We want an electric barbecue with a lid that stands on its own legs. It's for people on balconies and small terraces where charcoal and gas aren't allowed. Some will want to use it on a table too. Plan on 30,000 a year at a factory cost of no more than 45 euros. It has to read as a metal product on the shop floor, not as a plastic kitchen appliance.

The cooking surface should be at least 350 mm wide and 310 mm deep, 650 to 850 mm off the floor, and should go from 80 to 210 °C. Ten minutes from cold to cooking is the limit. An 80 mm high roast must fit under the lid, and the lid has to stay up by itself. Allow for 8 kg of food and pans on top, plus somewhere to put 4 kg of plates and bottles. It must catch 0.3 litre of fat, and people must be able to empty that in the middle of cooking. The cooking surface comes off for washing without tools. With the lid open, the whole thing fits in 700 x 700 mm of floor and doesn't tip on a 10 degree slope. One person carries it, so 12.5 kg at most. It needs a CEE 7/7 plug for 230 V sockets, often behind a 10 A breaker. It will be caught in showers, so IPX4, and EN 60335-2-78 applies.

We're a mid-sized appliance maker with presses, welding, tube and wire work, machining, a paint line and moulding of most plastics and rubbers. Around us are foundries, die casters, enamellers, extruders, wood turners and the usual suppliers of catalogue parts and electrical components.

**Design reasoning**

**What the balcony asks for**

A 10 A breaker gives 2,300 W at 230 V. I take 2,000 W, which is 8.7 A. Even 3 kg of aluminium needs only 3 x 0.9 kJ x 200 K = 540 kJ to reach cooking heat, or 4.5 minutes before losses.

I size for 100 N on the cooking surface and 50 N on the shelf, above the 8 and 4 kg asked. With 11 kg of grill that makes 258 N. On an uneven floor two diagonal legs may carry it all, 129 N each.

Three demands pull against each other: the hot surface must come off by hand, it carries mains power, and it stands in the rain.

**A cast plate that is its own heater**

Bars over a bare element are cheap, but fat falls on the element and smokes out the neighbours. A closed plate with a drain avoids that. In cast iron 5 mm thick, a 386 x 430 mm plate weighs about 6 kg, half the allowance. In aluminium at 3.5 mm it weighs about 1.5 kg before ribs and rim.

So the plate is pressure die-cast in A380 and PTFE coated, with an 8 mm tubular element cast into a rib underneath. About 1.49 m of the element is heated: 2,000 W / (π x 0.8 x 149 cm) = 5.3 W/cm². Casting needs draft, an even wall and saddles that hold the element in the die.

**Getting the mains off the plate**

A thermostat fixed in the body would need a connection that parts blind whenever the plate is lifted. I put thermostat, knob, lamp and cord in one controller that the cook pulls out first. Its 6 mm probe slides 57 mm into a 6.2 mm bore in the plate. Three spring contacts grip two element pins and an earth pin, which leads by 3 mm. A silicone gasket is there to keep water behind the shroud's wall off the pins. The bosses behind it would leave its web bare over 11 mm round the earth pin and in two gaps of 3 mm, so a 0.5 mm stainless plate backs the whole web.

The controller leaves diagonally at a rear corner, because the sides hold the carrying grips and the rear holds the hinges and the fat drawer. A bought bimetal thermostat, 60 to 240 °C, suits the cost better than electronics that would also have to live in a hot case. The case and the socket shroud are phenolic filled for 230 °C, since both sit close to the hot casting.

**Keeping the heat out of the body**

The plate stands on eight thin feet on the flange of a drawn, galvanised steel shield, and its edge clears the body by 2 mm. Noses on the feet reach 12 mm into the shield's pan with 1.2 mm of play, so the plate stays put when the controller is pushed home.

The body is one phenolic tub. A drawn steel bowl would need brackets for legs, shield, hinges, grips and drawer, each one welded on and then coated. The moulding includes them all, which is where the 45 euros decides. Polypropylene is cheaper still, but it would soften near a shield that I estimate at 140 °C. Phenolic is brittle, so the tub gets walls of about 3 mm or more and no snap fits.

**Where the fat goes**

The cooking face falls 1 degree to the rear. Fat leaves through a 6 x 60 mm drain and four smaller slots. The drain drops it straight into the tray; the rest lands on the shield, which falls 1.5 degrees to a slot above the same tray. The tray is a drawer that pulls out at the rear with the plate in place.

**A lid that parks itself**

A loose lid needs somewhere to lie while hot, and a sprung hinge adds parts near the heat. I let the lid swing 88 degrees on two pins, past its balance, onto stops in the hinge leaves. It is 95 mm deep inside, for the roast, and drawn from 1.6 mm aluminium: the wall at the hinges must bear a push against those stops, and steel of half that thickness would still be heavier. The grip is beech on stainless arms.

**Legs that spread**

I estimate the centre of mass with the lid open at 600 mm up and 45 mm behind the middle. Upright legs centred 134 mm back under the tub would bear out to 148 mm: atan(103/600) = 9.7 degrees, which fails. Bent out 15 degrees along the diagonals, the legs bear about 230 mm back, for 17 degrees, and the feet still stay within 590 mm of floor.

The upper legs are 28 x 1.2 mm stainless tube, with 25 x 1 mm lower legs inside them over 70 mm. The foot stands 140 mm outside the top: 129 N x 140 mm / 649 mm³ = 28 MPa at the knee, far below yield. A polypropylene shelf, injection-moulded with ribs, ties the legs low down.

Four M6 screws, reached once the plate is off, release the legs. The leg sockets reach 4 mm below the tub's skirt and serve as feet on a table.

**The metal people see**

A brushed stainless band, 0.8 mm thick, wraps the tub. It is one open strip, screwed down at the rear, so there is no weld to grind. With the polished legs and painted lid it covers most of what a customer sees.

**Putting it together**

1. Fit earth pin, backing plate, gasket and shroud to the cast plate. Build the controller.
2. Fit band, grips, lower hinge leaves and shield to the tub. Rivet the upper leaves to the lid, then screw on its grip and arms.
3. Join the leg tubes with rivet nuts, add collars and feet, and screw the legs to the shelf.
4. Lower the tub onto the legs and drive the M6 screws from above.
5. Add tray and plate, pin on the lid, and push in the controller last.

**Check against the brief**

- Cooking surface: met, 399 x 355 mm inside the rim.
- Cooking height: met, 751 to 757 mm.
- Roast: met, about 95 mm above the ribs in the middle.
- Fat: volume met, about 0.44 litre brimful, emptied with the plate in place. The drawer's pull is painted steel: its heat must be measured, and it needs a cool grip if it can't be held.
- Floor space: met, about 590 x 540 mm without the cord.
- Mass: met, 11 kg.
- Metal look: to be tested with buyers. Band, legs and lid are metal; tub, grips and shelf are not.
- Supply: met, 8.7 A through a CEE 7/7 plug.
- Temperature range: the thermostat's 60 to 240 °C spans it at the probe; the cooking face is still to be measured. The plate's hottest spot may overshoot to about 280 °C on first heating, to be measured. PTFE lasts to about 260 °C: if the spot passes that, the probe must move nearer to it or the heat there must drop.
- Ten minutes to heat: to be tested.
- 8 kg and 4 kg loads: to be tested. The shelf has little to spare above 50 N as a lasting load, at one rib, which must be thickened if it sags. The legs' bending in the phenolic sockets has still to be worked out.
- 10 degree slope: 17 by estimate, to be tested.
- Washing without tools: met. The plate must be lifted 15 mm and drawn 30 mm away from the socket's corner before it clears the open lid.
- Table use: missed until the grill bears farther back there. Undoing four screws releases the legs.
- Lid stays up: met in still air, missed in wind. About 1.3 N at the grip closes it, and a breeze of 5 to 6 m/s from behind may do that. A hot lid must not drop on a hand: before release it must get a stay that holds it against gusts, yet yields at the grip well below 25 N, where the grill would tip onto the cook (108 N x 275 mm / 1,200 mm). That adds parts near the heat, and cost.
- IPX4 and EN 60335-2-78: to be tested. Water that gets past the socket's gasket can reach the mains pins. So can rain through the joint between controller and shroud, which has no seal yet and needs one if spray gets in.
- Cost: not costed. Parts, labour and tools at 30,000 a year must be added up against 45 euros. The one-piece tub, open band, bought thermostat and springless lid serve it.

Other weak spots: the controller pulls out at an estimated 23 to 28 N, and the open, empty grill tips at 34 N there, so one hand belongs on a side grip. Pushing the open lid back with about 16 N tips it too. On a table, with legs and shelf off, about 11 N does: 74 N x 87 mm / 578 mm. Neither may hang on the cook's other hand: before release the grill must bear farther back, on its legs and on a table, yet within 700 mm of floor, and must be tested with clearly more than both forces. The rear legs' spread, a shelf whose corners follow it, and a footing behind the tub for the table have still to be worked out. The controller's nose may come within 7 to 20 °C of its material's limit, so the first samples need thermocouples, also in the shroud, 1.5 mm from the casting. Whichever passes 230 °C must stand farther off. The shelf screws sit close to the ends of the upper legs. The model below doesn't have the changes required before release: it still lacks the lid's stay and the bearing farther back, both on its legs and on a table.

design.py (build123d, millimetres) builds the pieces and their assembly, and ends with product, the parts list, where each made piece names the folder of its shop programs. Part 1 of 2:

FILE: design.py
"""Electric stand grill, 230 V 2000 W. The cook stands at -x; the lid is hinged at +x."""

from functools import cache
from math import asin, atan, cos, degrees, radians, sin, tan

from build123d import *


# Plan of the plate's rim: half depth, half width, centre and radius of the corner. Tub, band and lid follow it.
PLAN = (183, 205, 138, 157, 33)
WORK_HEIGHT = 770
M4_CLEAR, RIVET_HOLE, LOCK_T = 4.5, 3.2, 0.5

# Plate, from the underside of its ledge, which is level with the middle of the cooking face
PLATE_T, RIM_H, RIM_IN, RIM_W, LEDGE = 3.5, 16, 1.4, 3, 10
PLATE_Z = WORK_HEIGHT - RIM_H
FALL = 1  # degrees toward the drain at the rear
FLOOR = Rot(0, FALL, 0)
GATE_FLAT = 1.2  # trimmed off the ledge at the rear
RIB_ANGLE, RIB_PITCH, RIB_W, GUTTER = 27, 14, 5, 18
NEAR_RIB, FAR_RIB, CROSS_RIB = (0, -88), (0, 140), ((4, 44), (171, 16))
SLOT = (16, 6)
DRAIN, DRAIN_X = (6, 60), 171
FOOT_H, FOOT_LAND, FOOT_NOSE, FOOT_PLAY, FOOT_X, FOOT_Y = 21, 5, 12, 1.2, 45, 72
ELEMENT_D, ELEMENT_COVER, ELEMENT_DROP, ELEMENT_BEND = 8, 2.5, 8, 30
RING, HAIRPIN = (140, 148), (60, 40)  # the element's course
SADDLES = [(RING[0], y, 90) for y in (-105, 0, 105)] + [(HAIRPIN[0], 0, 90)] + [  # where the die holds the element
    (x, side * y, turn) for x, y, turn in ((80, RING[1], 0), (-80, RING[1], 0), (-RING[0], 100, 90), (-50, HAIRPIN[1], 0)) for side in (-1, 1)]

# Socket: x runs diagonally out of the rear corner, in the element's plane
SOCKET_TURN = -38
CORNER = Location((PLAN[2], -PLAN[3], -ELEMENT_DROP), (0, 0, SOCKET_TURN))
SOCKET = FLOOR * CORNER
BOSS_END, SHEATH_END, PIN_END, EARTH_BOSS, EARTH_LEAD = 34.5, 41, 60.5, 30, 3
PIN_D, PIN_POINT, PIN_Y, EARTH_Y, EARTH_THREAD = 4, (3.5, 12), 15, 26.5, 8  # the point's length and angle
PROBE_D, PROBE_TIP, PROBE_BORE, FUNNEL_D = 6, -22, 6.2, 15
SHROUD_W, SHROUD_Z, SHROUD_X, SHROUD_WALL, SHROUD_ROOF = 76, (-13, 9), (5, 65, 71), 3, 2.4
HEAT_GAP = 1.5  # air, silicone or mica between the shroud and hot metal
GASKET_PLATE_T = 0.5  # between the bosses and the gasket's web
BULKHEAD, SHROUD_BOSS = BOSS_END + GASKET_PLATE_T + HEAT_GAP, SHROUD_Z[0] + SHROUD_WALL + HEAT_GAP
SHROUD_SCREWS = [(14, -27), (14, 27)]  # over 2 d from the edges of the shroud, whose inner end lies under the plate
BOSS_GAPS, BOSS_GAP_W = [(10, BOSS_END + 1, 21.75), (10, 18, -21.75)], 1.5  # from x, to x, at y, and the least width
GASKET_SQUEEZE = 0.15  # at each face of a sleeve

# Controller, in the socket's frame
NOSE_X, NOSE_W, NOSE_H = 42, 67, {-1: 9.4, 1: 6.1}
CASE_END, CASE_W, CASE_END_W, CASE_H, CASE_WALL = 148, 70, 58, {-1: 10.5, 1: 14}, 3
CASE_SCREWS = [(x, side * y) for x, y in ((100, 25.5), (135, 11)) for side in (-1, 1)]
CASE_SCREW_Z, NOSE_SCREW, LAP, CASE_DRAIN = -3, (48, -28, 3.3), 2, (139, 20)
CREEPAGE = 8.5  # from a contact to the face of the nose
CONTACT_X, CONTACT_L, CONTACT_Z, CONTACT_T, CONTACT_R = NOSE_X + CREEPAGE, 14, (-4.5, 3.5), 0.5, 2
CONTACT_BACK, CONTACT_WAIST, CONTACT_FLARE = 3.1, 1.7, (3, 20)  # half widths of the strip's middle; the flare's length and angle
CONTACT_YS, PIN_WAY, PROBE_WAY = (-PIN_Y, PIN_Y, EARTH_Y), PIN_D + 0.6, PROBE_D + 1
NOSE_ROOM = CONTACT_X + CONTACT_L + 2.5
RING_CORD, GLAND_DEPTH, GLAND_W, PROBE_SEAL_X = 1.5, 1.2, 2, 58  # O-rings, squeezed by a fifth
GLAND_LEAD = (0.5, 20)  # length and angle, at the mouth of the lamp's gland
STAT, SPINDLE_D, SPINDLE_FLAT, SPINDLE_TOP, SPINDLE_THREAD = (24, 20, 14), 6, 2, 23.5, 6
EARTH_EAR, EARTH_EAR_T, RING_T = (-7, 16.5, -0.7), 3.5, 0.8  # the top of the thermostat's earth ear
KNOB_X, KNOB_D, KNOB_H, KNOB_Z, KNOB_WALL, KNOB_TURN, LUG_W = 97, 36, 13, CASE_H[1] + 0.5, 2, 270, 3
KNOB_SEAT, KNOB_HUB = 10.8, 2  # its sunk screw's seat and its hub's lower end
LAMP_AT, LAMP_D, LAMP_FLANGE, LAMP_LEAD = (82.5, -21), 12, 15, 4.5
CORD_D, CORD_SQUEEZE, SLEEVE_D = 7, 1.2, 9
CORE_D, LINK_D, LAMP_WIRE_D = 3.2, 2.4, 1.2  # over a cord core's sleeve, a link and a lamp's lead
PLUG_AT = Location((470, -420, 18), (0, 0, -45))

# Tub, from the lower edge of its skirt
TUB_Z, TUB_H, TUB_OUT, TUB_DRAFT, SKIRT_DRAFT, TUB_WALL = 630, 122, 12.3, 2, 0.5, 3
TUB_FLOOR, TUB_MOUTH = 50, 6.6
VENT, VENT_PITCH, VENT_X = (5, 90), 16, -85
SEAT_Y, SEAT_Z, SEAT_W = 211.5, (50, 102), (166, 138)
GRIP_Z, GRIP_OUT, GRIP_WALL, GRIP_SCREW_X = 76, 22, 2.5, 45
SHIELD, SHIELD_T, SHIELD_FLANGE, SHIELD_DRAFT = (300, 312, 26, 55), 0.6, 16, 8  # length, width, depth, corner
SHIELD_FALL, SHIELD_DRAIN, SHIELD_DRAIN_X = 1.5, (10, 110), 135
SHIELD_POSTS = [(x, y) for x in (-159, 159) for y in (-100, 100)] + [(0, -165), (0, 165)]
SHIELD_Z = PLATE_Z - FOOT_H - SHIELD_T
TRAY, TRAY_T, TRAY_FLANGE, TRAY_DRAFT, TRAY_X = (176, 150, 18, 25), 0.6, 5, 12, 98  # a drawer at the rear
TRAY_TAB, TRAY_PULL, TRAY_PLAY = 26, (14, 44), 0.8
FENCE_T, GUSSET_X, GUSSET_ANGLE = 3.5, 152, 52  # round the tray, and where it rises to the rear wall

# Band, from its lower edge
BAND_Z, BAND_IN, BAND_T, BAND_H, BAND_FRONT_H, BAND_STEP, BAND_STEP_R = 628, 12.5, 0.8, 51, 78, (138, 160), 10
BAND_SCREW_X, BAND_SCREW_ZS, BAND_HOLE = 80, (9, 40), 5
BAND_GAP, BAND_END_SCREW = 230, (125, 25)  # its ends, at the rear

# Stand
LEG_AT, LEG_D, LOWER_D, LEG_WALL, LOWER_WALL, LEG_SPLAY, KNEE_Z, KNEE_R = (134, 182), 28, 25, 1.2, 1, 15, 530, 100
LEG_TOP = TUB_Z + TUB_FLOOR - TUB_WALL
SHIN, LOWER_L, SOLE = 420, 121.8, 4  # from the knee to the upper leg's end, and on to the foot
OVERLAP, NUT_Z, NUT_D, NUT_HEAD = 70, 9.5, 7, (10, 1)  # the lower leg is riveted in the upper
LOWER_SHIFT = (LEG_D - LOWER_D) / 2 - LEG_WALL
COLLAR_H, COLLAR_D = 30, 35
INSERT_D, INSERT_L, STAR_BITE, FOOT_SQUEEZE, LEG_PLAY, LEG_PAD = 11, 10, 0.3, 0.7, 0.2, 3
LEG_WEB, LEG_WEB_OUT = (18, 7), 17  # between a leg's socket and the tub's skirt, and its middle from the leg's axis
SHELF_PLAN, WELL_PLAN = (244, 271, 178, 226, 32), (232, 259, 160, 205, 40)
SHELF_Z, SHELF_H, SHELF_FLOOR, SHELF_WALL = 121, 31, 10, 3
TREAD_X, TREAD_PITCH = -50, 7
SHELF_RIB_PITCH, SHELF_LAND = 64, 21  # the corner screws' lands, from the leg's axis

# Lid, shut, from its rim
LID_GAP = 1  # over the ledge at the hinges, so that it comes to rest at the front
LID_Z = PLATE_Z + PLATE_T + LID_GAP
LID_T = 1.6  # aluminium, so thick that the wall bears a push against the hinges' stops
LID_MOUTH, LID_FLANGE, LID_ROOT, LID_DRAFT, LID_H, LID_CROWN, LID_EDGE, LID_OPEN = 4, 6, 4.8, 8, 95, 1000, 16, 88
PAD_X, PAD_W = PLAN[0] + LID_MOUTH + 1, 24  # inside of the two flats for the hinges
HINGE_Y, PIVOT_X, PIVOT_Z, HINGE_PIN_D, HINGE_HOLE, HINGE_EYE = 60, 202, 1, 4, 4.2, 5.5
LID_SWING = LID_OPEN + degrees(atan(LID_GAP / (PIVOT_X + PLAN[0] + LEDGE)))
LEAF_T, LID_LEAF_W, LID_LEAF, LEAF_RIVETS, HEEL = 1.2, 14, (5, 63), (12, 38), 18
TUB_LEAF_T, TUB_LEAF_W, TUB_LEAF_X, TUB_LEAF_Z, TUB_LEAF_L, LEAF_SCREWS = 1.5, 19.4, 194, 717, 35, (6, 18)
BACKING, BACKING_R, BACKING_X = (40, 12, 1.5), 3, 25
HANDLE_Z, HANDLE_OUT, HANDLE_L, HANDLE_D, HANDLE_EDGE, HANDLE_PILOT = 36, 58, 114, 22, 1, (3, 26)
ARM_W, ARM_T, ARM_R, ARM_SCREW_Y, ARM_TOE, ARM_CORNERS = 18, 2, 2, 94, 8, (4, 8)

BASE = (Align.CENTER, Align.CENTER, Align.MIN)
TOP = (Align.CENTER, Align.CENTER, Align.MAX)


def slope(angle):
    return tan(radians(angle))


def side_arcs(plan):
    """Half angle and radius of the front arc and of the side arc of a plan."""
    a, b, cx, cy, r = plan
    front, side = 2 * atan((a - r - cx) / cy), 2 * atan((b - r - cy) / cx)
    return (degrees(front), cy / sin(front) + r), (degrees(side), cx / sin(side) + r)


@cache
def cushion(plan, out=0):
    """Four shallow arcs and four round corners, so far outside the plan."""
    a, b, cx, cy, r = plan
    (front, _), (side, _) = side_arcs(plan)
    p, mid, q = (Vector(cx, cy) + Vector(r + out, 0).rotate(Axis.Z, t) for t in (front, 45, 90 - side))
    with BuildSketch() as outline:
        with BuildLine():
            for s in (-1, 1):
                ThreePointArc((s * p.X, -p.Y), (s * (a + out), 0), (s * p.X, p.Y))
                ThreePointArc((-q.X, s * q.Y), (0, s * (b + out)), (q.X, s * q.Y))
                for t in (-1, 1):
                    ThreePointArc([(s * v.X, t * v.Y) for v in (p, mid, q)])
        make_face()
    return outline.face()


def oblong(length, width, radius=0, at=(0, 0)):
    with BuildSketch() as outline, Locations(at):
        RectangleRounded(length, width, radius) if radius else Rectangle(length, width)
    return outline.face()


def rounded(corners):
    """A polygon of (x, y) or (x, y, radius)."""
    with BuildSketch() as outline:
        with BuildLine():
            Polyline([c[:2] for c in corners], close=True)
        make_face()
        for x, y, radius in (c for c in corners if len(c) == 3):
            fillet(outline.vertices().sort_by_distance((x, y, 0))[0], radius)
    return outline.face()


def drafted(face, start, end, draft, plane=Plane.XY):
    """A prism from start to end along the plane's normal, which narrows on its way."""
    way = Vector(0, 0, end - start)
    prism = Solid.extrude(face, way)
    walls = prism.faces().filter_by(lambda f: abs(f.normal_at().Z) < 0.5)
    return plane.offset(start).location * prism.draft(walls, Plane((0, 0, 0), z_dir=way), draft)


def peg(at, d, start, end, draft=1, plane=Plane.XY):
    """A round boss or core pin, d across at its start."""
    root = Plane(plane.from_local_coords((*at, start)), z_dir=plane.z_dir * (end - start))
    return Solid.make_cone(d / 2, d / 2 - abs(end - start) * slope(draft), abs(end - start), root)


def rod(d, start, end, y=0, z=0):
    """A cylinder along x."""
    return Solid.make_cylinder(d / 2, end - start, Plane((start, y, z), z_dir=(1, 0, 0)))


def hatch(zone, through, angle, rows, pitch, width):
    """Round-ended strips along parallel lines, as far as these lie in the zone."""
    along, across = Vector(600, 0).rotate(Axis.Z, angle), Vector(0, pitch).rotate(Axis.Z, angle)
    lines = [Edge.make_line(Vector(through) + across * k - along, Vector(through) + across * k + along) for k in rows]
    runs = [e for line in lines if (cut := zone & line) for e in cut.edges() if e.length > 2 * width]
    return [Pos(run.center()) * Rot(0, 0, angle) * slot(run.length, width) for run in runs]


def slot(length, width):
    with BuildSketch() as outline:
        SlotCenterToCenter(length, width)
    return outline.face()


def level(edges, z):
    return [e for e in edges if all(abs(v.Z - z) < 0.01 for v in e.vertices())]


# ---------------------------------------------------------------- plate and heater

def element_course(end):
    """A ring with a hairpin; both ends run out along the socket, to end."""
    (x, y), (tip, half) = RING, HAIRPIN
    a, b = ((CORNER * Pos(end, side * PIN_Y)).position for side in (1, -1))
    with BuildLine(Plane(FLOOR).offset(-ELEMENT_DROP)) as course:
        FilletPolyline((a.X, a.Y), (x, a.Y + (x - a.X) * slope(SOCKET_TURN)), (x, y), (-x, y), (-x, half), (tip, half), (tip, -half), (-x, -half),
                       (-x, -y), (b.X - (y + b.Y) / slope(SOCKET_TURN), -y), (b.X, b.Y), radius=ELEMENT_BEND)
    return course.wire()


def contact_pin(start, end, y=0):
    """Along x, with a slim point that opens its contact gently."""
    length, angle = PIN_POINT
    return rod(PIN_D, start, end - length, y) + peg((y, 0), PIN_D, end - length, end, angle, Plane.YZ)


@cache
def make_element():
    with BuildPart() as element:
        with BuildSketch(Plane(SOCKET * Plane.YZ.offset(SHEATH_END).location)), Locations((PIN_Y, 0)):
            Circle(ELEMENT_D / 2)
        sweep(path=element_course(SHEATH_END))
        add([SOCKET * contact_pin(SHEATH_END, PIN_END, y) for y in (-PIN_Y, PIN_Y)])
    return element.part


def drains():
    """A row of slots in the far zone, and the drain at the lowest point of the rear gutter."""
    far = Pos(FAR_RIB) * Rot(0, 0, -RIB_ANGLE)
    slots = [far * oblong(*SLOT, 2.5, (45 + 29 * k, RIB_PITCH / 2)) for k in range(4)]
    return [FLOOR * drafted(outline, -PLATE_T, 0, 5) for outline in (*slots, oblong(*DRAIN, 2.5, (DRAIN_X, 0)))]


def plate_well():
    """The room over the cooking face."""
    with BuildPart() as well:
        add(drafted(cushion(PLAN, -RIM_IN - RIM_W), RIM_H, -2 * PLATE_T, 4))
        split(bisect_by=Plane(FLOOR))
        fillet(well.faces().filter_by(GeomType.PLANE).sort_by(Axis.Z)[0].edges(), 2)
    return well.part


def plate_feet():
    """Eight thin blades stand on the shield's flange. Their sloping noses lead the plate into its pan,
    and their lands, parallel to its wall, keep it there as the controller goes in and out.."""
    blade = drafted(oblong(18, 5.4, 1.5, (-0.5, 0)), 2, -FOOT_H, 2)
    nose = Solid.make_loft([Pos(0, 0, -FOOT_H) * oblong(7, 3.4, 1, (-FOOT_PLAY - 3.5, 0)).outer_wire(),
                            Pos(0, 0, -FOOT_H - FOOT_LAND) * oblong(6, 3, 1, (-FOOT_PLAY - FOOT_LAND * slope(SHIELD_DRAFT) - 3, 0)).outer_wire(),
                            Pos(0, 0, -FOOT_H - FOOT_NOSE) * oblong(2.4, 2.4, 0.8, (-6.4, 0)).outer_wire()], ruled=True)
    walls = ((0, SHIELD[0], FOOT_Y), (90, SHIELD[1], FOOT_X), (180, SHIELD[0], FOOT_Y), (270, SHIELD[1], FOOT_X))
    return [Rot(0, 0, turn) * Pos(across / 2, side * along) * (blade + nose) for turn, across, along in walls for side in (-1, 1)]


def probe_core():
    """The cast lead of the probe's bore."""
    return SOCKET * peg((0, 0), PROBE_BORE - 0.6, BOSS_END, -5, 0.5, Plane.YZ)


@cache
def plate_casting():
    """The plate as it leaves the die, with the element cast in."""
    under, rib, ledge = ELEMENT_DROP - PLATE_T + 1, ELEMENT_D / 2 + ELEMENT_COVER, ELEMENT_DROP + PLATE_T + 1
    across = lambda x: SOCKET * Plane.YZ.offset(x).location
    (x0, y0), (x1, y1) = CROSS_RIB
    cross = degrees(atan((y1 - y0) / (x1 - x0)))
    field = cushion(PLAN, -GUTTER)
    rear = field & oblong(200, 500, at=(110, 0))
    near_zone = Pos(NEAR_RIB) * Rot(0, 0, RIB_ANGLE) * oblong(800, 400, at=(0, RIB_PITCH - 3 - 200))  # with a way for fat along its edge
    far_zones = rear - near_zone - Pos(x0, y0) * Rot(0, 0, cross) * oblong(800, 20)
    with BuildPart() as plate:
        add(drafted(cushion(PLAN, -RIM_IN), 0, -3 * PLATE_T, 3))
        split(bisect_by=Plane(FLOOR).offset(-PLATE_T))
        add([drafted(cushion(PLAN, LEDGE), 0, PLATE_T, 3), drafted(cushion(PLAN, 0.7 - RIM_IN), PLATE_T, RIM_H, 3)])
        split(bisect_by=Plane.YZ.offset(PLAN[0] + LEDGE - GATE_FLAT), keep=Keep.BOTTOM)
        # Underside: the element's rib, the socket's bosses and the feet
        with BuildSketch(Plane(across(BOSS_END))), Locations((PIN_Y, 0)):
            add(boss_section(rib, under))
        sweep(path=element_course(BOSS_END))
        add([across(end) * drafted(Pos(y, 0) * boss_section(radius, high), 0, start - end, 0.5)
             for y, radius, high, start, end in ((0, 5, under, PROBE_TIP - 5, BOSS_END), (EARTH_Y, 4, ledge, EARTH_BOSS - 13.5, EARTH_BOSS))])
        add([SOCKET * peg(at, 9.4, ledge, SHROUD_BOSS, 2.5) for at in SHROUD_SCREWS])
        # Room for the die's steel between the element's rib and the bosses beside it
        add([SOCKET * drafted(oblong(end - start, BOSS_GAP_W, 0, ((start + end) / 2, y)), under, -rib, -3) for start, end, y in BOSS_GAPS], mode=Mode.SUBTRACT)
        add(plate_feet())
        add([plate_well(), make_element(), *drains(), *(SOCKET * peg(at, 3.1, SHROUD_BOSS, 0, 2.5) for at in SHROUD_SCREWS)], mode=Mode.SUBTRACT)
        add(probe_core(), mode=Mode.SUBTRACT)
        add([FLOOR * Pos(x, y, -ELEMENT_DROP) * Rot(0, 0, turn) * drafted(oblong(5, 3 * rib), -rib - 1, 0, 4) for x, y, turn in SADDLES], mode=Mode.SUBTRACT)
        fillet(level(plate.edges(), RIM_H), 1.3)
        # Bold ribs in the near zone, low ones beyond, one across, and the divider along the flat zone
        ribs = [(hatch(field, NEAR_RIB, RIB_ANGLE, range(-10, 1), RIB_PITCH, RIB_W), 3, 25),
                (hatch(far_zones, FAR_RIB, -RIB_ANGLE, range(-15, 8), RIB_PITCH, RIB_W), 1, 45),
                (hatch(rear, (x0, y0), cross, [0], RIB_PITCH, RIB_W), 3, 25),
                (hatch(cushion(PLAN, -30) - near_zone, (0, 0), 90, [0], RIB_PITCH, RIB_W + 1), 3, 25)]
        add([FLOOR * drafted(strip, 0, high, draft) for strips, high, draft in ribs for strip in strips])
    return plate.part


def boss_section(radius, height):
    """A round-bottomed rib that hangs so far under the plate, with 3 degrees of draft."""
    touch = Vector(radius, 0).rotate(Axis.Z, -3)
    half = touch.X + (height - touch.Y) * slope(3)
    with BuildSketch() as section:
        with BuildLine():
            Polyline((-touch.X, touch.Y), (-half, height), (half, height), touch)
            ThreePointArc(touch, (0, -radius), (-touch.X, touch.Y))
        make_face()
    return section.face()


def plate_holes():
    """Mouth, way, diameter, depth and thread depth of the probe's bore and the three M4 holes."""
    frame = Plane(SOCKET)
    mouth = lambda *at: frame.from_local_coords(at)
    return [(mouth(BOSS_END, 0, 0), -frame.x_dir, PROBE_BORE, BOSS_END - PROBE_TIP + 1, 0),
            (mouth(EARTH_BOSS, EARTH_Y, 0), -frame.x_dir, 3.3, EARTH_THREAD + 3, EARTH_THREAD + 1.2),
            *[(mouth(*at, SHROUD_BOSS), frame.z_dir, 3.3, 11, 9) for at in SHROUD_SCREWS]]


@cache
def make_plate():
    with BuildPart() as plate:
        add(plate_casting())
        for at, way, d, depth, thread in plate_holes():
            with Locations(Plane(at, z_dir=way)):
                Cylinder(d / 2, depth, align=BASE, mode=Mode.SUBTRACT)
                if thread:
                    Cylinder(2, thread, align=BASE, mode=Mode.SUBTRACT)
    return plate.part


def make_earth_pin():
    with BuildPart() as pin:
        add(contact_pin(-EARTH_THREAD, PIN_END + EARTH_LEAD - EARTH_BOSS - LOCK_T))
        with BuildSketch(Plane.YZ):
            RegularPolygon(3, 6, major_radius=False)
        extrude(amount=4)
    return pin.part


def shroud_room(mouth, end, play, corner):
    """A room in the shroud, from one of its ends to the wall between them."""
    floor, roof = SHROUD_Z[0] + SHROUD_WALL, SHROUD_Z[1] - SHROUD_ROOF
    return drafted(oblong(SHROUD_W - 2 * SHROUD_WALL, roof - floor + play, corner, (0, (floor + roof) / 2)), mouth, end, 0.5, Plane.YZ)


def shroud_mouth():
    """The room for the controller's nose, and the funnel that leads the probe in."""
    return shroud_room(SHROUD_X[2], SHEATH_END, 0.4, 4) + peg((0, 0), FUNNEL_D, SHEATH_END, BULKHEAD + 1, 42, Plane.YZ)


# What passes the shroud's wall: place, diameter, the sleeve's wall and its length
SLEEVES = [(-PIN_Y, ELEMENT_D, HEAT_GAP, 4), (PIN_Y, ELEMENT_D, HEAT_GAP, 4), (EARTH_Y, PIN_D, HEAT_GAP, 4), (0, PROBE_D, HEAT_GAP, 1)]

@cache
def make_shroud():
    (low, high), (back, neck, mouth) = SHROUD_Z, SHROUD_X
    swell = 2 * (neck - SHROUD_SCREWS[0][0]) * slope(0.5)
    ledge = (Rot(0, 0, -SOCKET_TURN) * Pos(-PLAN[2], PLAN[3]) * cushion(PLAN, LEDGE)) & oblong(2 * BULKHEAD, 100)
    with BuildPart() as shroud:
        add(drafted(oblong(SHROUD_W + swell, high - low + swell, 5, (0, (low + high) / 2)), neck, back, 0.5, Plane.YZ))
        add(drafted(oblong(SHROUD_W - 6, 15, 7, (0, CASE_H[1] - 5.5)), neck, PLAN[4] + LEDGE + 2, 14, Plane.YZ))
        add(drafted(oblong(SHROUD_W + 4, CASE_H[1] - low + 5, 8, (0, (CASE_H[1] + low + 1) / 2)), neck, mouth, 2, Plane.YZ))
        add([shroud_mouth(), shroud_room(back, BULKHEAD, 0.14, 2)], mode=Mode.SUBTRACT)
        # Behind the wall the plate's ledge is its roof
        add(Solid.extrude(ledge.face(), (0, 0, 15)).split(Plane(Pos(BULKHEAD, 0, ELEMENT_DROP - PLATE_T - HEAT_GAP) * Rot(0, -0.5, 0))), mode=Mode.SUBTRACT)
        add([*(peg((y, 0), d + 2 * wall, SHEATH_END, BULKHEAD, 0.5, Plane.YZ) for y, d, wall, _ in SLEEVES), *shroud_pins()], mode=Mode.SUBTRACT)
    return shroud.part


def shroud_pins():
    """The holes in its floor: two for screws, and a drain behind the wall."""
    return [peg(at, 4.8, SHROUD_Z[0] - 5, SHROUD_Z[0] + SHROUD_WALL + 1) for at in (*SHROUD_SCREWS, (BULKHEAD - 5, 0))]

def make_socket_gasket():
    """A web behind the shroud's wall, with a squeezed sleeve for each thing that passes."""
    with BuildPart() as gasket:
        with BuildSketch(Plane.YZ.offset(BULKHEAD - HEAT_GAP)), Locations(((EARTH_Y - PIN_Y) / 2, 0)):
            SlotCenterToCenter(EARTH_Y + PIN_Y, ELEMENT_D + 2 * HEAT_GAP + 1)
        extrude(amount=HEAT_GAP)
        for y, d, wall, length in SLEEVES:
            add(rod(d + 2 * (wall + GASKET_SQUEEZE), BULKHEAD, BULKHEAD + length, y))
            add(rod(d - 2 * GASKET_SQUEEZE, BOSS_END, BULKHEAD + length, y), mode=Mode.SUBTRACT)
        add(peg((0, 0), PROBE_D + 2, BULKHEAD + 1, BOSS_END, 40, Plane.YZ), mode=Mode.SUBTRACT)  # the probe's lead-in
    return gasket.part


def make_gasket_plate():
    """It backs the gasket's whole web, also where the bosses leave gaps."""
    with BuildPart() as plate:
        with BuildSketch(Plane.YZ.offset(BOSS_END)):
            with Locations(((EARTH_Y - PIN_Y) / 2, 0)):
                SlotCenterToCenter(EARTH_Y + PIN_Y, ELEMENT_D + 2 * HEAT_GAP + 1)
            for y, d, _, _ in SLEEVES:
                with Locations((y, 0)):
                    Circle(d / 2 + 0.3, mode=Mode.SUBTRACT)
        extrude(amount=GASKET_PLATE_T)
    return plate.part


# ---------------------------------------------------------------- controller

def case_plan(inset=0):
    front, side, end = SHROUD_X[2] - 0.3 + inset, CASE_W / 2 - inset, CASE_END_W / 2 - inset
    half = [(front, side, 4 - inset), (KNOB_X + 15, side, 60), (CASE_END - inset, end, 12 - inset)]
    return rounded([(x, -y, r) for x, y, r in half] + half[::-1])


def case_lap(play):
    """The lip that the lower half stands up inside the upper, from within the shroud round to the cord."""
    plan = lambda inset: case_plan(inset) + oblong(12, NOSE_W - 2 * inset, 0, (NOSE_ROOM + 6, 0))
    with BuildPart() as lap:
        with BuildSketch():
            add(plan(CASE_WALL / 2 + 0.05 - play))
            add([plan(CASE_WALL + play), oblong(10, SLEEVE_D + 6 - 2 * play, 0, (CASE_END, 0))], mode=Mode.SUBTRACT)
        extrude(amount=LAP + 2 * play)
    return lap.part


def gland(d):
    return d + 2 * GLAND_DEPTH


def case_half(side):
    """What both halves share, above (1) or below (-1) the seam."""
    top, roof, front = side * CASE_H[side], side * (CASE_H[side] - CASE_WALL), SHROUD_X[2]
    bar_x, bar_y = CASE_SCREWS[-1]
    with BuildPart() as half:
        add(drafted(case_plan(), 0, top, 2))
        fillet(level(half.edges(), top), 3)
        with BuildPart() as nose:
            add(drafted(oblong(front + 8 - NOSE_X, NOSE_W, 4, ((NOSE_X + front + 8) / 2, 0)), 0, side * NOSE_H[side], 1))
            fillet(level(nose.edges(), side * NOSE_H[side]), 3.5)
        add([drafted(case_plan(CASE_WALL), 0, roof, 2),
             drafted(oblong(14, NOSE_W - 2 * CASE_WALL, 0, (NOSE_ROOM + 7, 0)), 0, side * (NOSE_H[side] - 2.4), 2)], mode=Mode.SUBTRACT)
        # Cradle for the thermostat, screw bosses, and the bar between the rear ones that clamps the cord
        add([drafted(oblong(STAT[0] + 6, STAT[1] + 6, 2, (KNOB_X, 0)), roof, side * 4.5, 2), drafted(oblong(3, 2 * bar_y, 0, (bar_x, 0)), roof, 0, 2),
             *(peg(at, 9.5, roof, 0, 2) for at in CASE_SCREWS)])
        add([drafted(oblong(STAT[0] + 0.4, STAT[1] + 0.4, 0, (KNOB_X, 0)), 0, side * STAT[2] / 2 + (0.2 if side > 0 else 0), 0.5),
             rod(PROBE_WAY, NOSE_X, NOSE_ROOM + 1), rod(gland(PROBE_D), PROBE_SEAL_X - GLAND_W / 2, PROBE_SEAL_X + GLAND_W / 2),
             rod(CORD_D - CORD_SQUEEZE, bar_x - 3, bar_x + 3), rod(SLEEVE_D, CASE_END - 4, CASE_END)], mode=Mode.SUBTRACT)
        # A pocket for each contact, with a long way for its pin in front and a slot for its wires behind
        deep = CONTACT_Z[side > 0] + (0.2 if side > 0 else 0)
        with Locations([(CONTACT_X, y) for y in CONTACT_YS]):
            add([drafted(oblong(CONTACT_L + 0.8, 2 * CONTACT_BACK + 1.4, 0, (CONTACT_L / 2 + 0.1, 0)), 0, deep, 1),
                 rod(PIN_WAY, -CREEPAGE, 0), rod(PIN_WAY, CONTACT_L, CONTACT_L + 4)], mode=Mode.SUBTRACT)
    return half.part


@cache
def make_case_bottom():
    floor = CASE_WALL - CASE_H[-1]
    with BuildPart() as case:
        add([case_half(-1), case_lap(0)])
        add(peg(LAMP_AT, 4, floor, 0, 2))  # the lamp stands on this
        with Locations(CASE_SCREWS):
            add([peg((0, 0), 6.2, -CASE_H[-1], CASE_SCREW_Z), peg((0, 0), 3.3, 0, CASE_SCREW_Z)], mode=Mode.SUBTRACT)
        add([peg(NOSE_SCREW[:2], 2.5, 0, 1.8 - NOSE_H[-1], 0.5), peg(CASE_DRAIN, 5.2, floor, -CASE_H[-1])], mode=Mode.SUBTRACT)
    return case.part


@cache
def make_case_top():
    top, roof, collar = CASE_H[1], CASE_H[1] - CASE_WALL, KNOB_Z + KNOB_HUB - 0.3
    with BuildPart() as case:
        add(case_half(1))
        add(case_lap(0.1), mode=Mode.SUBTRACT)
        add(Pos(LAMP_AT) * drafted(oblong(10, 4, 0, (0, -LAMP_FLANGE / 2 - 2.15)), roof, roof - 2.5, 1))  # keys the lamp
        add([peg(at, 2.5, 0, top - 2, 0.5) for at in CASE_SCREWS], mode=Mode.SUBTRACT)
        add([peg(NOSE_SCREW[:2], 6, NOSE_H[1], NOSE_SCREW[2]), peg(NOSE_SCREW[:2], 3.3, 0, NOSE_SCREW[2])], mode=Mode.SUBTRACT)
        with Locations((KNOB_X, 0, collar)):  # a raised collar with the spindle's gland, under the knob
            Cylinder(gland(SPINDLE_D) / 2 + 2, collar - top, align=TOP)
            CounterBoreHole(SPINDLE_D / 2 + 0.25, gland(SPINDLE_D) / 2, GLAND_W, collar)
        with Locations(Plane((*LAMP_AT, roof), z_dir=(0, 0, -1))):
            CounterBoreHole(LAMP_D / 2 + 0.15, gland(LAMP_D) / 2, GLAND_W - 0.2, CASE_WALL)
        lead, angle = GLAND_LEAD
        add(peg(LAMP_AT, gland(LAMP_D) + 2 * lead * slope(angle), roof, roof + lead, angle), mode=Mode.SUBTRACT)
        with BuildSketch(Plane((KNOB_X, 0, top))):  # the knob's stop, a quarter ring
            Circle(KNOB_D / 2 - KNOB_WALL - 1)
            Circle(KNOB_D / 2 - KNOB_WALL - 4, mode=Mode.SUBTRACT)
            with Locations((LUG_W / 2, LUG_W / 2)):
                Rectangle(KNOB_D, KNOB_D, align=Align.MIN, mode=Mode.INTERSECT)
        extrude(amount=3)
        add(drafted(oblong(6, 1.4, 0, (KNOB_X + KNOB_D / 2 + 5, 0)), top, top - 0.4, 20), mode=Mode.SUBTRACT)  # index
    return case.part


def spindle_section(play=0):
    with BuildSketch() as section:
        Circle((SPINDLE_D + play) / 2)
        split(bisect_by=Plane.YZ.offset(SPINDLE_FLAT + play / 2), keep=Keep.BOTTOM)
    return section.face()


@cache
def make_knob():
    roof, inside = KNOB_H - KNOB_WALL, KNOB_D - 2 * KNOB_WALL
    with BuildPart() as knob:
        add(peg((0, 0), KNOB_D, 0, KNOB_H, 2))
        fillet(level(knob.edges(), KNOB_H), 1.5)
        with PolarLocations(KNOB_D / 2 + 2.2, 12, 15):  # flutes
            add(peg((0, 0), 7, KNOB_H, 3, 3), mode=Mode.SUBTRACT)
        with PolarLocations(KNOB_D / 2 - 6, 7, angular_range=KNOB_TURN, endpoint=True):  # dial
            add(drafted(oblong(5, 1.2), KNOB_H, KNOB_H - 0.4, 20), mode=Mode.SUBTRACT)
        # Hollow, stop lug, and hub on the spindle's flat
        add(peg((0, 0), inside, 0, roof, 2), mode=Mode.SUBTRACT)
        add(drafted(oblong(9, LUG_W + 0.2, 0, (inside / 2 - 4, 0)), roof, 0, 0.5))
        add(peg((0, 0), SPINDLE_D + 3.6, roof, KNOB_HUB))
        add([Solid.extrude(spindle_section(0.2), (0, 0, SPINDLE_TOP - KNOB_Z)), peg((0, 0), 3, 0, KNOB_SEAT, 0.5), peg((0, 0), 5.6, KNOB_H, KNOB_SEAT)], mode=Mode.SUBTRACT)
    return knob.part


def channel(profile, width, t, r, holes):
    """A U of sheet, its base on z = 0 and along x; profile is the outline of its cheeks in x and z."""
    with BuildPart() as u:
        add(Plane.XZ.offset(-width / 2).location * Solid.extrude(rounded(profile), (0, 0, width)))
        with BuildSketch(Plane.YZ):
            RectangleRounded(width, 200, r + t, align=(Align.CENTER, Align.MIN))
            with Locations((0, t)):
                RectangleRounded(width - 2 * t, 200 - 2 * t, r, align=(Align.CENTER, Align.MIN), mode=Mode.SUBTRACT)
        extrude(amount=100, both=True, mode=Mode.INTERSECT)
        for x, d in holes:
            with Locations((x, 0)):
                Cylinder(d / 2, t, align=BASE, mode=Mode.SUBTRACT)
    return u.part


def contact_course():
    """The strip's middle: flare, waist and back, and out along the other finger."""
    flare, angle = CONTACT_FLARE
    half = [(0, CONTACT_WAIST + flare * slope(angle)), (flare, CONTACT_WAIST), (CONTACT_L, CONTACT_BACK)]
    return [Vector(x, -y) for x, y in half] + [Vector(p) for p in half[::-1]]


def make_contact():
    """Two long spring fingers, drawn free: the pin opens each by 0.5, to 10 N. The wires are welded to its back.."""
    tip, waist, *_ = course = contact_course()
    with BuildPart() as contact:
        with BuildLine():
            FilletPolyline(course, radius=CONTACT_R + CONTACT_T / 2)
        with BuildSketch(Plane(tip, x_dir=(0, 0, 1), z_dir=waist - tip)):
            Rectangle(CONTACT_Z[1] - CONTACT_Z[0], CONTACT_T)
        sweep()
    return contact.part


def make_thermostat():
    """Bimetal stack with probe, two tabs and a tapped earth ear, about its spindle."""
    with BuildPart() as stat:
        Box(*STAT)
        add(rod(PROBE_D, PROBE_TIP - KNOB_X + 2, 0))
        add(peg((0, 0), PROBE_D, PROBE_TIP - KNOB_X + 2, PROBE_TIP - KNOB_X, 30, Plane.YZ))
        with Locations(*[(STAT[0] / 2 + 3, y) for y in (-5, 5)]):
            Box(6, 4.8, 0.8)
        with Locations(EARTH_EAR):
            with Locations((0, -2)):
                Box(8, 12, EARTH_EAR_T, align=TOP)
            Cylinder(1.5, EARTH_EAR_T, align=TOP, mode=Mode.SUBTRACT)
        Cylinder(SPINDLE_D / 2 + 0.03, STAT[2], align=BASE, mode=Mode.SUBTRACT)
    return stat.part


def make_earth_lug():
    with BuildPart() as lug:
        add([make_ring(3.2, 6.5, RING_T), Solid.extrude(oblong(4, 3, 0, (4.5, 0)), (0, 0, RING_T)), rod(3.6, 5, 10, z=1.9)])
    return lug.part


def make_spindle():
    with BuildPart() as spindle:
        Cylinder(SPINDLE_D / 2, KNOB_Z + KNOB_HUB, align=BASE)
        add(Solid.extrude(spindle_section(), (0, 0, SPINDLE_TOP)))
        with Locations((0, 0, SPINDLE_TOP)):
            Hole(1.25, SPINDLE_THREAD)
    return spindle.part


def make_lamp():
    """Its lens looks through the case; its square flange is trapped under the roof and keeps its O-ring in."""
    roof = CASE_H[1] - CASE_WALL
    with BuildPart() as lamp:
        Cylinder(LAMP_D / 2, CASE_H[1] + 6, align=BASE)
        fillet(level(lamp.edges(), CASE_H[1] + 6), 4)
        with Locations((0, 0, roof - 0.2)):
            Box(LAMP_FLANGE, LAMP_FLANGE, 1.5, align=TOP)
        with Locations((-LAMP_LEAD, 0), (LAMP_LEAD, 0)):
            Cylinder(0.5, 3, align=TOP)
    return lamp.part


def make_sleeve():
    with BuildPart() as sleeve:
        add([rod(SLEEVE_D + 4, -CASE_WALL - 2.5, -CASE_WALL - 0.3), rod(SLEEVE_D, -CASE_WALL - 1, 1)])
        add(peg((0, 0), SLEEVE_D + 4, 0, 14, 8, Plane.YZ))
        add(rod(CORD_D, -10, 20), mode=Mode.SUBTRACT)
    return sleeve.part


def make_plug():
    """CEE 7/7: pins of 4.8 at 19, two earth strips in grooves, a socket for an earth pin, and two guide notches."""
    with BuildPart() as plug:
        add([peg((0, 0), 26, 30, 0, 15, Plane.YZ), rod(36, 30, 48), rod(4.8, 48, 67, -9.5), rod(4.8, 48, 67, 9.5)])
        with Locations((39, 0, -18), (39, 0, 18), (39, -18, 0), (39, 18, 0)):
            Box(18, 5, 5, mode=Mode.SUBTRACT)
        with Locations((39, 0, -15.5), (39, 0, 15.5)):
            Box(18, 4, 2)
        add(rod(5, 30, 48, z=10), mode=Mode.SUBTRACT)
    return plug.part


# ---------------------------------------------------------------- tub

SIDES = (Rot(0, 0, 0), Rot(0, 0, 180))
LEGS = [Location((sx * LEG_AT[0], sy * LEG_AT[1], 0), (0, 0, turn)) for sx, sy, turn in ((1, 1, 45), (-1, 1, 135), (-1, -1, 225), (1, -1, 315))]
SEAT_IN = SEAT_Y - TUB_WALL
PAD_IN = PLAN[0] + TUB_MOUTH - 4


def band_screws():
    """On the band's inside, z pointing out: four a side, and one in each end; heights from the band's lower edge."""
    def place(turn, half, radius, offset, z):
        return Rot(0, 0, turn) * Pos(0, radius - half, z) * Rot(0, 0, degrees(asin(offset / (radius + BAND_IN)))) * Pos(0, -radius - BAND_IN) * Rot(90, 0, 0)

    (_, rear), (_, side), (y, high) = *side_arcs(PLAN), BAND_END_SCREW
    return [*(place(turn, PLAN[1], side, x, z) for turn in (0, 180) for x in (-BAND_SCREW_X, BAND_SCREW_X) for z in BAND_SCREW_ZS),
            *(place(90, PLAN[0], rear, offset, high) for offset in (-y, y))]


def band_reach(less=0):
    """All that lies below the band's upper edge, which steps up along the front."""
    (narrow, wide), far, low, high = BAND_STEP, 300, BAND_H - less, BAND_FRONT_H - less
    step = [(wide - less, low, BAND_STEP_R), (narrow - less, high, BAND_STEP_R)]
    front = rounded([(-far, 0), (far, 0), (far, low), *step, *[(-y, z, r) for y, z, r in step[::-1]], (-far, low)])
    return Solid.extrude(Plane.YZ * front, (-far, 0, 0)) + Solid.extrude(oblong(far, 2 * far, 0, (far / 2, 0)), (0, 0, low))


def seat_outline():
    (low, high), (wide, narrow) = SEAT_Z, SEAT_W
    return rounded([(-wide / 2, low, 2), (wide / 2, low, 2), (narrow / 2, high, 8), (-narrow / 2, high, 8)])


TRAY_ROOM = (TRAY[1] + 2 * (TRAY_FLANGE + TRAY_PLAY), TRAY[2] + 2)  # width and height


def tub_holes():
    """Cores through the wall: on the near side (the far one is alike), and at the rear, with the drip tray's window."""
    screws = [place.position + Vector(0, 0, BAND_Z - TUB_Z) for place in band_screws()]
    near = [peg((x, GRIP_Z), 4.7, SEAT_Y + 1, SEAT_IN - 2, 0.5, Plane.XZ) for x in (-GRIP_SCREW_X, GRIP_SCREW_X)]
    near += [peg((at.X * 0.998, at.Z), 5.3, -at.Y + 2, -at.Y - 7, 0.5, Plane.XZ) for at in screws[:4]]
    rear = [peg((y, TUB_LEAF_Z - TUB_Z + z), 4.7, TUB_LEAF_X + 1, PAD_IN - 2, 0.5, Plane.YZ) for y in (-HINGE_Y, HINGE_Y) for z in LEAF_SCREWS]
    rear += [peg((at.Y * 0.998, at.Z), 5.3, at.X + 2, at.X - 7, 0.5, Plane.YZ) for at in screws[-2:]]
    window = oblong(TRAY_ROOM[0] + 2, TRAY_ROOM[1] + 2, 0.5, (0, TUB_FLOOR + TRAY_ROOM[1] / 2 + 0.4))
    return near, [*rear, drafted(window, PLAN[0] + 15, PLAN[0] - 4, 0.5, Plane.YZ)]


def leg_core(top):
    """A socket's bore. Six narrow ribs without draft hold the leg all the way up, and a funnel leads it in."""
    with BuildPart() as core:
        add(peg((0, 0), LEG_D + 2, -4, top, 0.5))
        with PolarLocations((LEG_D + LEG_PLAY) / 2, 6):
            Box(2, 2, 2 * top, align=(Align.MIN, Align.CENTER, Align.CENTER), mode=Mode.SUBTRACT)
        add(peg((0, 0), LEG_D + 4.5, -4, 4, 20))
    return core.part

@cache
def make_tub():
    under, leaf, shoulder = TUB_FLOOR - TUB_WALL, TUB_LEAF_Z - TUB_Z, BAND_Z + BAND_H - TUB_Z - 1
    near_holes, rear_holes = tub_holes()
    (wide, high), stop = TRAY_ROOM, TRAY_X - TRAY[0] / 2 - TRAY_FLANGE - 0.15
    with BuildPart() as lands:  # the band is screwed down on these
        add(Solid.extrude(cushion(PLAN, BAND_IN), (0, 0, under)))
        with BuildSketch():
            with GridLocations(2 * BAND_SCREW_X, 0, 2, 1):
                Rectangle(14, 600)
            with GridLocations(0, 2 * BAND_END_SCREW[0], 1, 2):
                Rectangle(300, 14, align=(Align.MIN, Align.CENTER))
        extrude(amount=under, mode=Mode.INTERSECT)
    with BuildPart() as bowl:  # with flats for the screws of grips and hinges, and a fence that guides and stops the drip tray
        add(drafted(cushion(PLAN, TUB_MOUTH), TUB_H, TUB_FLOOR, 1))
        fillet(level(bowl.edges(), TUB_FLOOR), 4)
        for side in SIDES:
            add(side * drafted(oblong(SEAT_W[0], 10, 0, (0, SEAT_IN + 4.75)), TUB_FLOOR, TUB_H, 0.5), mode=Mode.SUBTRACT)
        for y in (-HINGE_Y, HINGE_Y):
            add(drafted(oblong(10, 18, 0, (PAD_IN + 5, y)), TUB_FLOOR, TUB_H, 0.5), mode=Mode.SUBTRACT)
        fence = drafted(oblong(200, wide + 2 * FENCE_T, 4, (stop + 100 - FENCE_T, 0)), TUB_FLOOR, TUB_FLOOR + high, 1)
        add(fence - drafted(oblong(220, wide, 1, (stop + 110, 0)), TUB_FLOOR + high, TUB_FLOOR, 1), mode=Mode.SUBTRACT)
        # Two gussets on the fence carry the hinges' load past the corners of the tray's window
        crest = FENCE_T - high * slope(1)
        gusset = drafted(oblong(100, crest), 0, TUB_H - TUB_FLOOR - high, 0.5).split(Plane(Rot(0, -GUSSET_ANGLE, 0)), Keep.BOTTOM)
        add([Pos(GUSSET_X, side * (wide + crest) / 2, TUB_FLOOR + high) * gusset for side in (-1, 1)], mode=Mode.SUBTRACT)
    with BuildPart() as tub:
        # The skirt is nearly upright, so that the band lies close on it
        add(drafted(cushion(PLAN, TUB_OUT), 0, BAND_FRONT_H, SKIRT_DRAFT) & band_reach(BAND_H - shoulder))
        add(drafted(cushion(PLAN, TUB_OUT - shoulder * slope(SKIRT_DRAFT)), shoulder, TUB_H, TUB_DRAFT))
        chamfer(level(tub.edges(), TUB_H), 0.8)
        add(lands)
        for y in (-HINGE_Y, HINGE_Y):  # pads for the hinges
            add(drafted(oblong(TUB_LEAF_W + 4, TUB_LEAF_L - 2, 2, (y, leaf + TUB_LEAF_L / 2 - 2)), TUB_LEAF_X - 8, TUB_LEAF_X, 3, Plane.YZ))
        add(bowl, mode=Mode.SUBTRACT)
        add(drafted(cushion(PLAN, TUB_OUT - TUB_WALL), 0, under, 1), mode=Mode.SUBTRACT)
        for side in SIDES:
            add(side * drafted(seat_outline(), SEAT_Y + 8, SEAT_Y, 5, Plane.XZ), mode=Mode.SUBTRACT)
            add([side * hole for hole in near_holes], mode=Mode.SUBTRACT)
        add(rear_holes, mode=Mode.SUBTRACT)
        # The shroud lies just clear of this notch, which takes a push on the controller
        add(Pos(0, 0, PLATE_Z - TUB_Z) * SOCKET * drafted(oblong(80, SHROUD_W + 5, 0, (30, 0)), 15, SHROUD_Z[0] - 1, 2), mode=Mode.SUBTRACT)
        with Locations((VENT_X, 0)), GridLocations(VENT_PITCH, VENT[1] + 20, 8, 2):  # air in, rain out
            add(drafted(oblong(*VENT, 2), TUB_FLOOR, under, 2), mode=Mode.SUBTRACT)
        # A web, square to the skirt, joins each leg's socket to it from top to bottom
        web_turn = degrees(atan(LEG_AT[0] / (LEG_AT[1] - PLAN[1] + side_arcs(PLAN)[1][1])))
        web = drafted(oblong(*LEG_WEB, 0, (0, LEG_WEB_OUT)), under, 0, 1)
        add([side * Pos(k * LEG_AT[0], LEG_AT[1]) * Rot(0, 0, -k * web_turn) * web for side in SIDES for k in (-1, 1)])
        # Sockets for the legs, which are the feet on a table, and posts for the shield
        with Locations(LEGS):
            add([peg((0, 0), LEG_D + 10, under, -4), peg((0, 0), LEG_D + 4, TUB_FLOOR, TUB_FLOOR + LEG_PAD, 20)])
            add([drafted(oblong(16, 3, 0, (-LEG_D / 2 - 9, 0)), under, 25, 1).rotate(Axis.Z, turn) for turn in (-45, 45)])
            add([leg_core(under), peg((0, 0), 6.8, TUB_FLOOR + LEG_PAD, under)], mode=Mode.SUBTRACT)
        for at in SHIELD_POSTS:
            add(peg(at, 12, TUB_FLOOR, SHIELD_Z - TUB_Z))
            add(peg(at, 3.1, SHIELD_Z - TUB_Z, SHIELD_Z - TUB_Z - 11, 0.5), mode=Mode.SUBTRACT)
    return tub.part


def grip_body(inset=0):
    """A bar with a sloping top; z points away from the tub."""
    root = [(-77, -8, 3), (77, -8, 3), (69, 19, 5), (-69, 19, 5)]
    front = [(-73, -6, 3), (73, -6, 3), (70, 5, 4), (-70, 5, 4)]
    shrunk = lambda corners: rounded([(x - inset * (1 if x > 0 else -1), y - inset * (1 if y > 0 else -1), r - inset * 0.8) for x, y, r in corners])
    return Solid.make_loft([shrunk(root).outer_wire(), Pos(0, 0, GRIP_OUT - inset) * shrunk(front).outer_wire()], ruled=True)


@cache
def make_side_grip():
    with BuildPart() as grip:
        add(grip_body())
        fillet(level(grip.edges(), GRIP_OUT), 2)
        add(grip_body(GRIP_WALL), mode=Mode.SUBTRACT)
        for x in (-GRIP_SCREW_X, GRIP_SCREW_X):
            with BuildPart():
                add(drafted(oblong(10, 60, 0, (x, 0)), GRIP_OUT, 0, 1))
                add(grip_body(1), mode=Mode.INTERSECT)
            add(peg((x, 0), 3.7, 0, 15, 0.5), mode=Mode.SUBTRACT)
    return grip.part


def root_edges(tool):
    """Where a form rises from its slab."""
    return next(f for f in tool.faces().filter_by(Plane.XY) if f.inner_wires()).inner_wires()[0].edges()

def pan_tool(size, flange, t, side, draft, fall=0, tab=0):
    """A drawn pan's room (side 0) or its outside (side 1), under a slab; the flange's underside is z = 0. The floor falls and the tab stands out toward +x."""
    length, width, depth, corner = size
    top, out = t - side * t, side * t * slope(45 - draft / 2)
    with BuildPart() as tool:
        add(drafted(oblong(length + 2 * out, width + 2 * out, corner + out), top, -2 * depth, draft))
        split(bisect_by=Plane(Pos(0, 0, top - depth) * Rot(0, fall, 0)))
        fillet(tool.faces().sort_by(Axis.Z)[0].edges(), 5 + side * t)
        add(Pos(0, 0, top) * Solid.extrude(oblong(length + 2 * flange + tab, width + 2 * flange, corner + flange, (tab / 2, 0)), (0, 0, 5)))
        fillet(root_edges(tool), 2.5 + top)
    return tool.part


def shield_tool(flange, side):
    return pan_tool(SHIELD, flange, SHIELD_T, side, SHIELD_DRAFT, fall=SHIELD_FALL)


@cache
def make_shield():
    """What drips on it runs to a slot over the drip tray."""
    with BuildPart() as shield:
        add(shield_tool(SHIELD_FLANGE, 1))
        add(shield_tool(SHIELD_FLANGE + 5, 0), mode=Mode.SUBTRACT)
        with BuildSketch():
            add(oblong(*SHIELD_DRAIN, 4, (SHIELD_DRAIN_X, 0)))
            with Locations(SHIELD_POSTS):
                Circle(2)
        extrude(amount=2 * SHIELD[2], both=True, mode=Mode.SUBTRACT)
    return shield.part


def tray_tool(flange, side):
    return pan_tool(TRAY, flange, TRAY_T, side, TRAY_DRAFT, tab=TRAY_TAB)


TRAY_PULL_X = TRAY[0] / 2 + TRAY_FLANGE + TRAY_TAB - 5 - TRAY_PULL[0] / 2


@cache
def make_drip_tray():
    with BuildPart() as tray:
        add(tray_tool(TRAY_FLANGE, 1))
        add(tray_tool(TRAY_FLANGE + 5, 0), mode=Mode.SUBTRACT)
        with BuildSketch():
            add(oblong(*TRAY_PULL, 6, (TRAY_PULL_X, 0)))
        extrude(amount=TRAY_T, mode=Mode.SUBTRACT)
    return tray.part


def make_band():
    """One open strip; its ends are screwed down at the rear."""
    with BuildPart() as band:
        add(band_reach())
        with BuildSketch():
            add(cushion(PLAN, BAND_IN + BAND_T))
            add([cushion(PLAN, BAND_IN), oblong(100, BAND_GAP, 0, (PLAN[0], 0))], mode=Mode.SUBTRACT)
        extrude(amount=BAND_FRONT_H, mode=Mode.INTERSECT)
        with Locations(band_screws()):
            Cylinder(BAND_HOLE / 2, 6, mode=Mode.SUBTRACT)
    return band.part


# ---------------------------------------------------------------- stand

ANKLE = Pos(0, 0, KNEE_Z) * Rot(0, -LEG_SPLAY, 0) * Pos(0, 0, -SHIN)  # the upper leg's end, z up the leg
INWARD = Pos(0, 0, NUT_Z) * Rot(0, -90, 0)  # from there to the rivet nut's axis, z toward the shelf


@cache
def make_upper_leg():
    """About its top end; it splays toward +x."""
    end = Pos(0, 0, -LEG_TOP) * ANKLE
    with BuildPart() as leg:
        with BuildLine(Plane.XZ):
            FilletPolyline((0, 0), (0, KNEE_Z - LEG_TOP), (end.position.X, end.position.Z), radius=KNEE_R)
        with BuildSketch():
            Circle(LEG_D / 2)
            Circle(LEG_D / 2 - LEG_WALL, mode=Mode.SUBTRACT)
        sweep()
        with Locations(end * INWARD):
            Cylinder(NUT_D / 2, LEG_D, align=BASE, mode=Mode.SUBTRACT)
    return leg.part


def make_lower_leg():
    """About the place where it enters the upper leg."""
    with BuildPart() as leg:
        with BuildSketch(Plane.XY.offset(-LOWER_L)):
            Circle(LOWER_D / 2)
            Circle(LOWER_D / 2 - LOWER_WALL, mode=Mode.SUBTRACT)
        extrude(amount=LOWER_L + OVERLAP)
        with Locations(INWARD):
            Cylinder(NUT_D / 2, LOWER_D, align=BASE, mode=Mode.SUBTRACT)
    return leg.part


def make_star_disc():
    """Two of these sit on a star nut."""
    with BuildPart() as disc:
        Cylinder(LEG_D / 2 - LEG_WALL + STAR_BITE, 0.8)
        with PolarLocations(LEG_D / 2, 6):
            Box(LEG_D / 2 - 2, 3, 1, mode=Mode.SUBTRACT)
        Hole(INSERT_D / 2)
    return disc.part


def make_rivet_nut():
    """It is set through the walls of both tubes; drawn without the bulge behind them."""
    with BuildPart() as nut:
        Cylinder(NUT_HEAD[0] / 2, NUT_HEAD[1], align=BASE)
        Cylinder(NUT_D / 2, 10, align=TOP)
        Hole(2.5)
    return nut.part


@cache
def make_foot():
    """A cap on a soft hollow plug, which is squeezed in the tube."""
    bore = LOWER_D - 2 * LOWER_WALL
    with BuildPart() as foot:
        add(peg((0, 0), LOWER_D + 1, 0, -SOLE, 5))
        fillet(level(foot.edges(), -SOLE), 2.5)
        Cylinder((bore + FOOT_SQUEEZE) / 2, 7, align=BASE)
        add(peg((0, 0), bore + FOOT_SQUEEZE, 7, 12, 10))
        add(peg((0, 0), bore - 5, 12, -1), mode=Mode.SUBTRACT)
    return foot.part


def collar_pin():
    return INWARD * peg((0, 0), 5.6, COLLAR_D, LEG_D / 2, 0.5)


@cache
def make_collar():
    """It slides up the leg until its groove ends on the rivet nut's head."""
    head_d, head_h = NUT_HEAD
    with BuildPart() as collar:
        add(peg((0, 0), COLLAR_D, 0, COLLAR_H, 0.6))
        add(peg((0, 0), LEG_D + 0.9, COLLAR_H, 0, 0.6), mode=Mode.SUBTRACT)
        fillet(level(collar.edges(), COLLAR_H), 0.6)
        groove = oblong(LEG_D / 2, head_d + 0.6, 0, (-LEG_D / 4 - head_h - (COLLAR_H - NUT_Z) * slope(0.5), 0))
        add([drafted(groove, COLLAR_H, NUT_Z - head_d / 2 - 0.2, 0.5), collar_pin()], mode=Mode.SUBTRACT)
    return collar.part


def shelf_corners():
    return [Pos(0, 0, -SHELF_Z) * leg * ANKLE for leg in LEGS]


def collar_seat():
    return peg((0, 0), COLLAR_D + 20 * slope(0.6), -10, 2 * COLLAR_H, 0.6)


def shelf_notch():
    """For a corner's screw."""
    outline = rounded([(-3.4, -10), (3.4, -10), (2.7, NUT_Z + 2.5, 2.5), (-2.7, NUT_Z + 2.5, 2.5)])
    return Solid.extrude(Plane.YZ.offset(-LEG_D / 2) * outline, (-10, 0, 0))


def shelf_well(grow):
    """The tray's hollow, or the outside of its wall."""
    with BuildPart() as well:
        add(drafted(cushion(WELL_PLAN, grow / cos(radians(25))), SHELF_H, SHELF_FLOOR - grow, 25))
        fillet(level(well.edges(), SHELF_FLOOR - grow), 4 + grow)
    return well.part


@cache
def make_shelf():
    with BuildPart() as hollow:  # under the rim, and between the ribs under the floor
        add(drafted(cushion(SHELF_PLAN, -SHELF_WALL), 0, SHELF_H - SHELF_WALL, 2))
        add(shelf_well(SHELF_WALL), mode=Mode.SUBTRACT)
        add([drafted(Rot(0, 0, turn) * oblong(2, 600, 0, (k * SHELF_RIB_PITCH, 0)), SHELF_H, 0, 0.5) for turn in (0, 90) for k in range(-2, 3)], mode=Mode.SUBTRACT)
        with Locations(shelf_corners()):  # a wall behind each collar, with a flat land for the washer
            add(Solid.extrude(Pos(0, 0, -15) * rounded([(-SHELF_LAND, -8), (-SHELF_LAND, 8), (-11, 19), (0, 19), (0, -19), (-11, -19)]), (0, 0, 60)), mode=Mode.SUBTRACT)
    with BuildPart() as shelf:
        add(drafted(cushion(SHELF_PLAN), 0, SHELF_H, 2))
        add(shelf_well(0), mode=Mode.SUBTRACT)
        fillet(level(shelf.edges(), SHELF_H), 2.5)
        add(hollow, mode=Mode.SUBTRACT)
        with Locations(shelf_corners()):
            add([collar_seat(), shelf_notch()], mode=Mode.SUBTRACT)
        tread = cushion(WELL_PLAN, -24) & oblong(300, 600, at=(TREAD_X - 150, 0))
        add([drafted(strip, SHELF_FLOOR, SHELF_FLOOR + 1, 45) for strip in hatch(tread, (0, 0), 45, range(-22, 42), TREAD_PITCH, 3.5)])
    return shelf.part


# ---------------------------------------------------------------- lid

PAD = Plane((PAD_X + LID_T, 0, 0), x_dir=(-slope(LID_DRAFT), 0, 1), z_dir=(1, 0, slope(LID_DRAFT)))  # x up the lid's rear wall
PIVOT = PAD.to_local_coords(Vector(PIVOT_X, 0, PIVOT_Z))
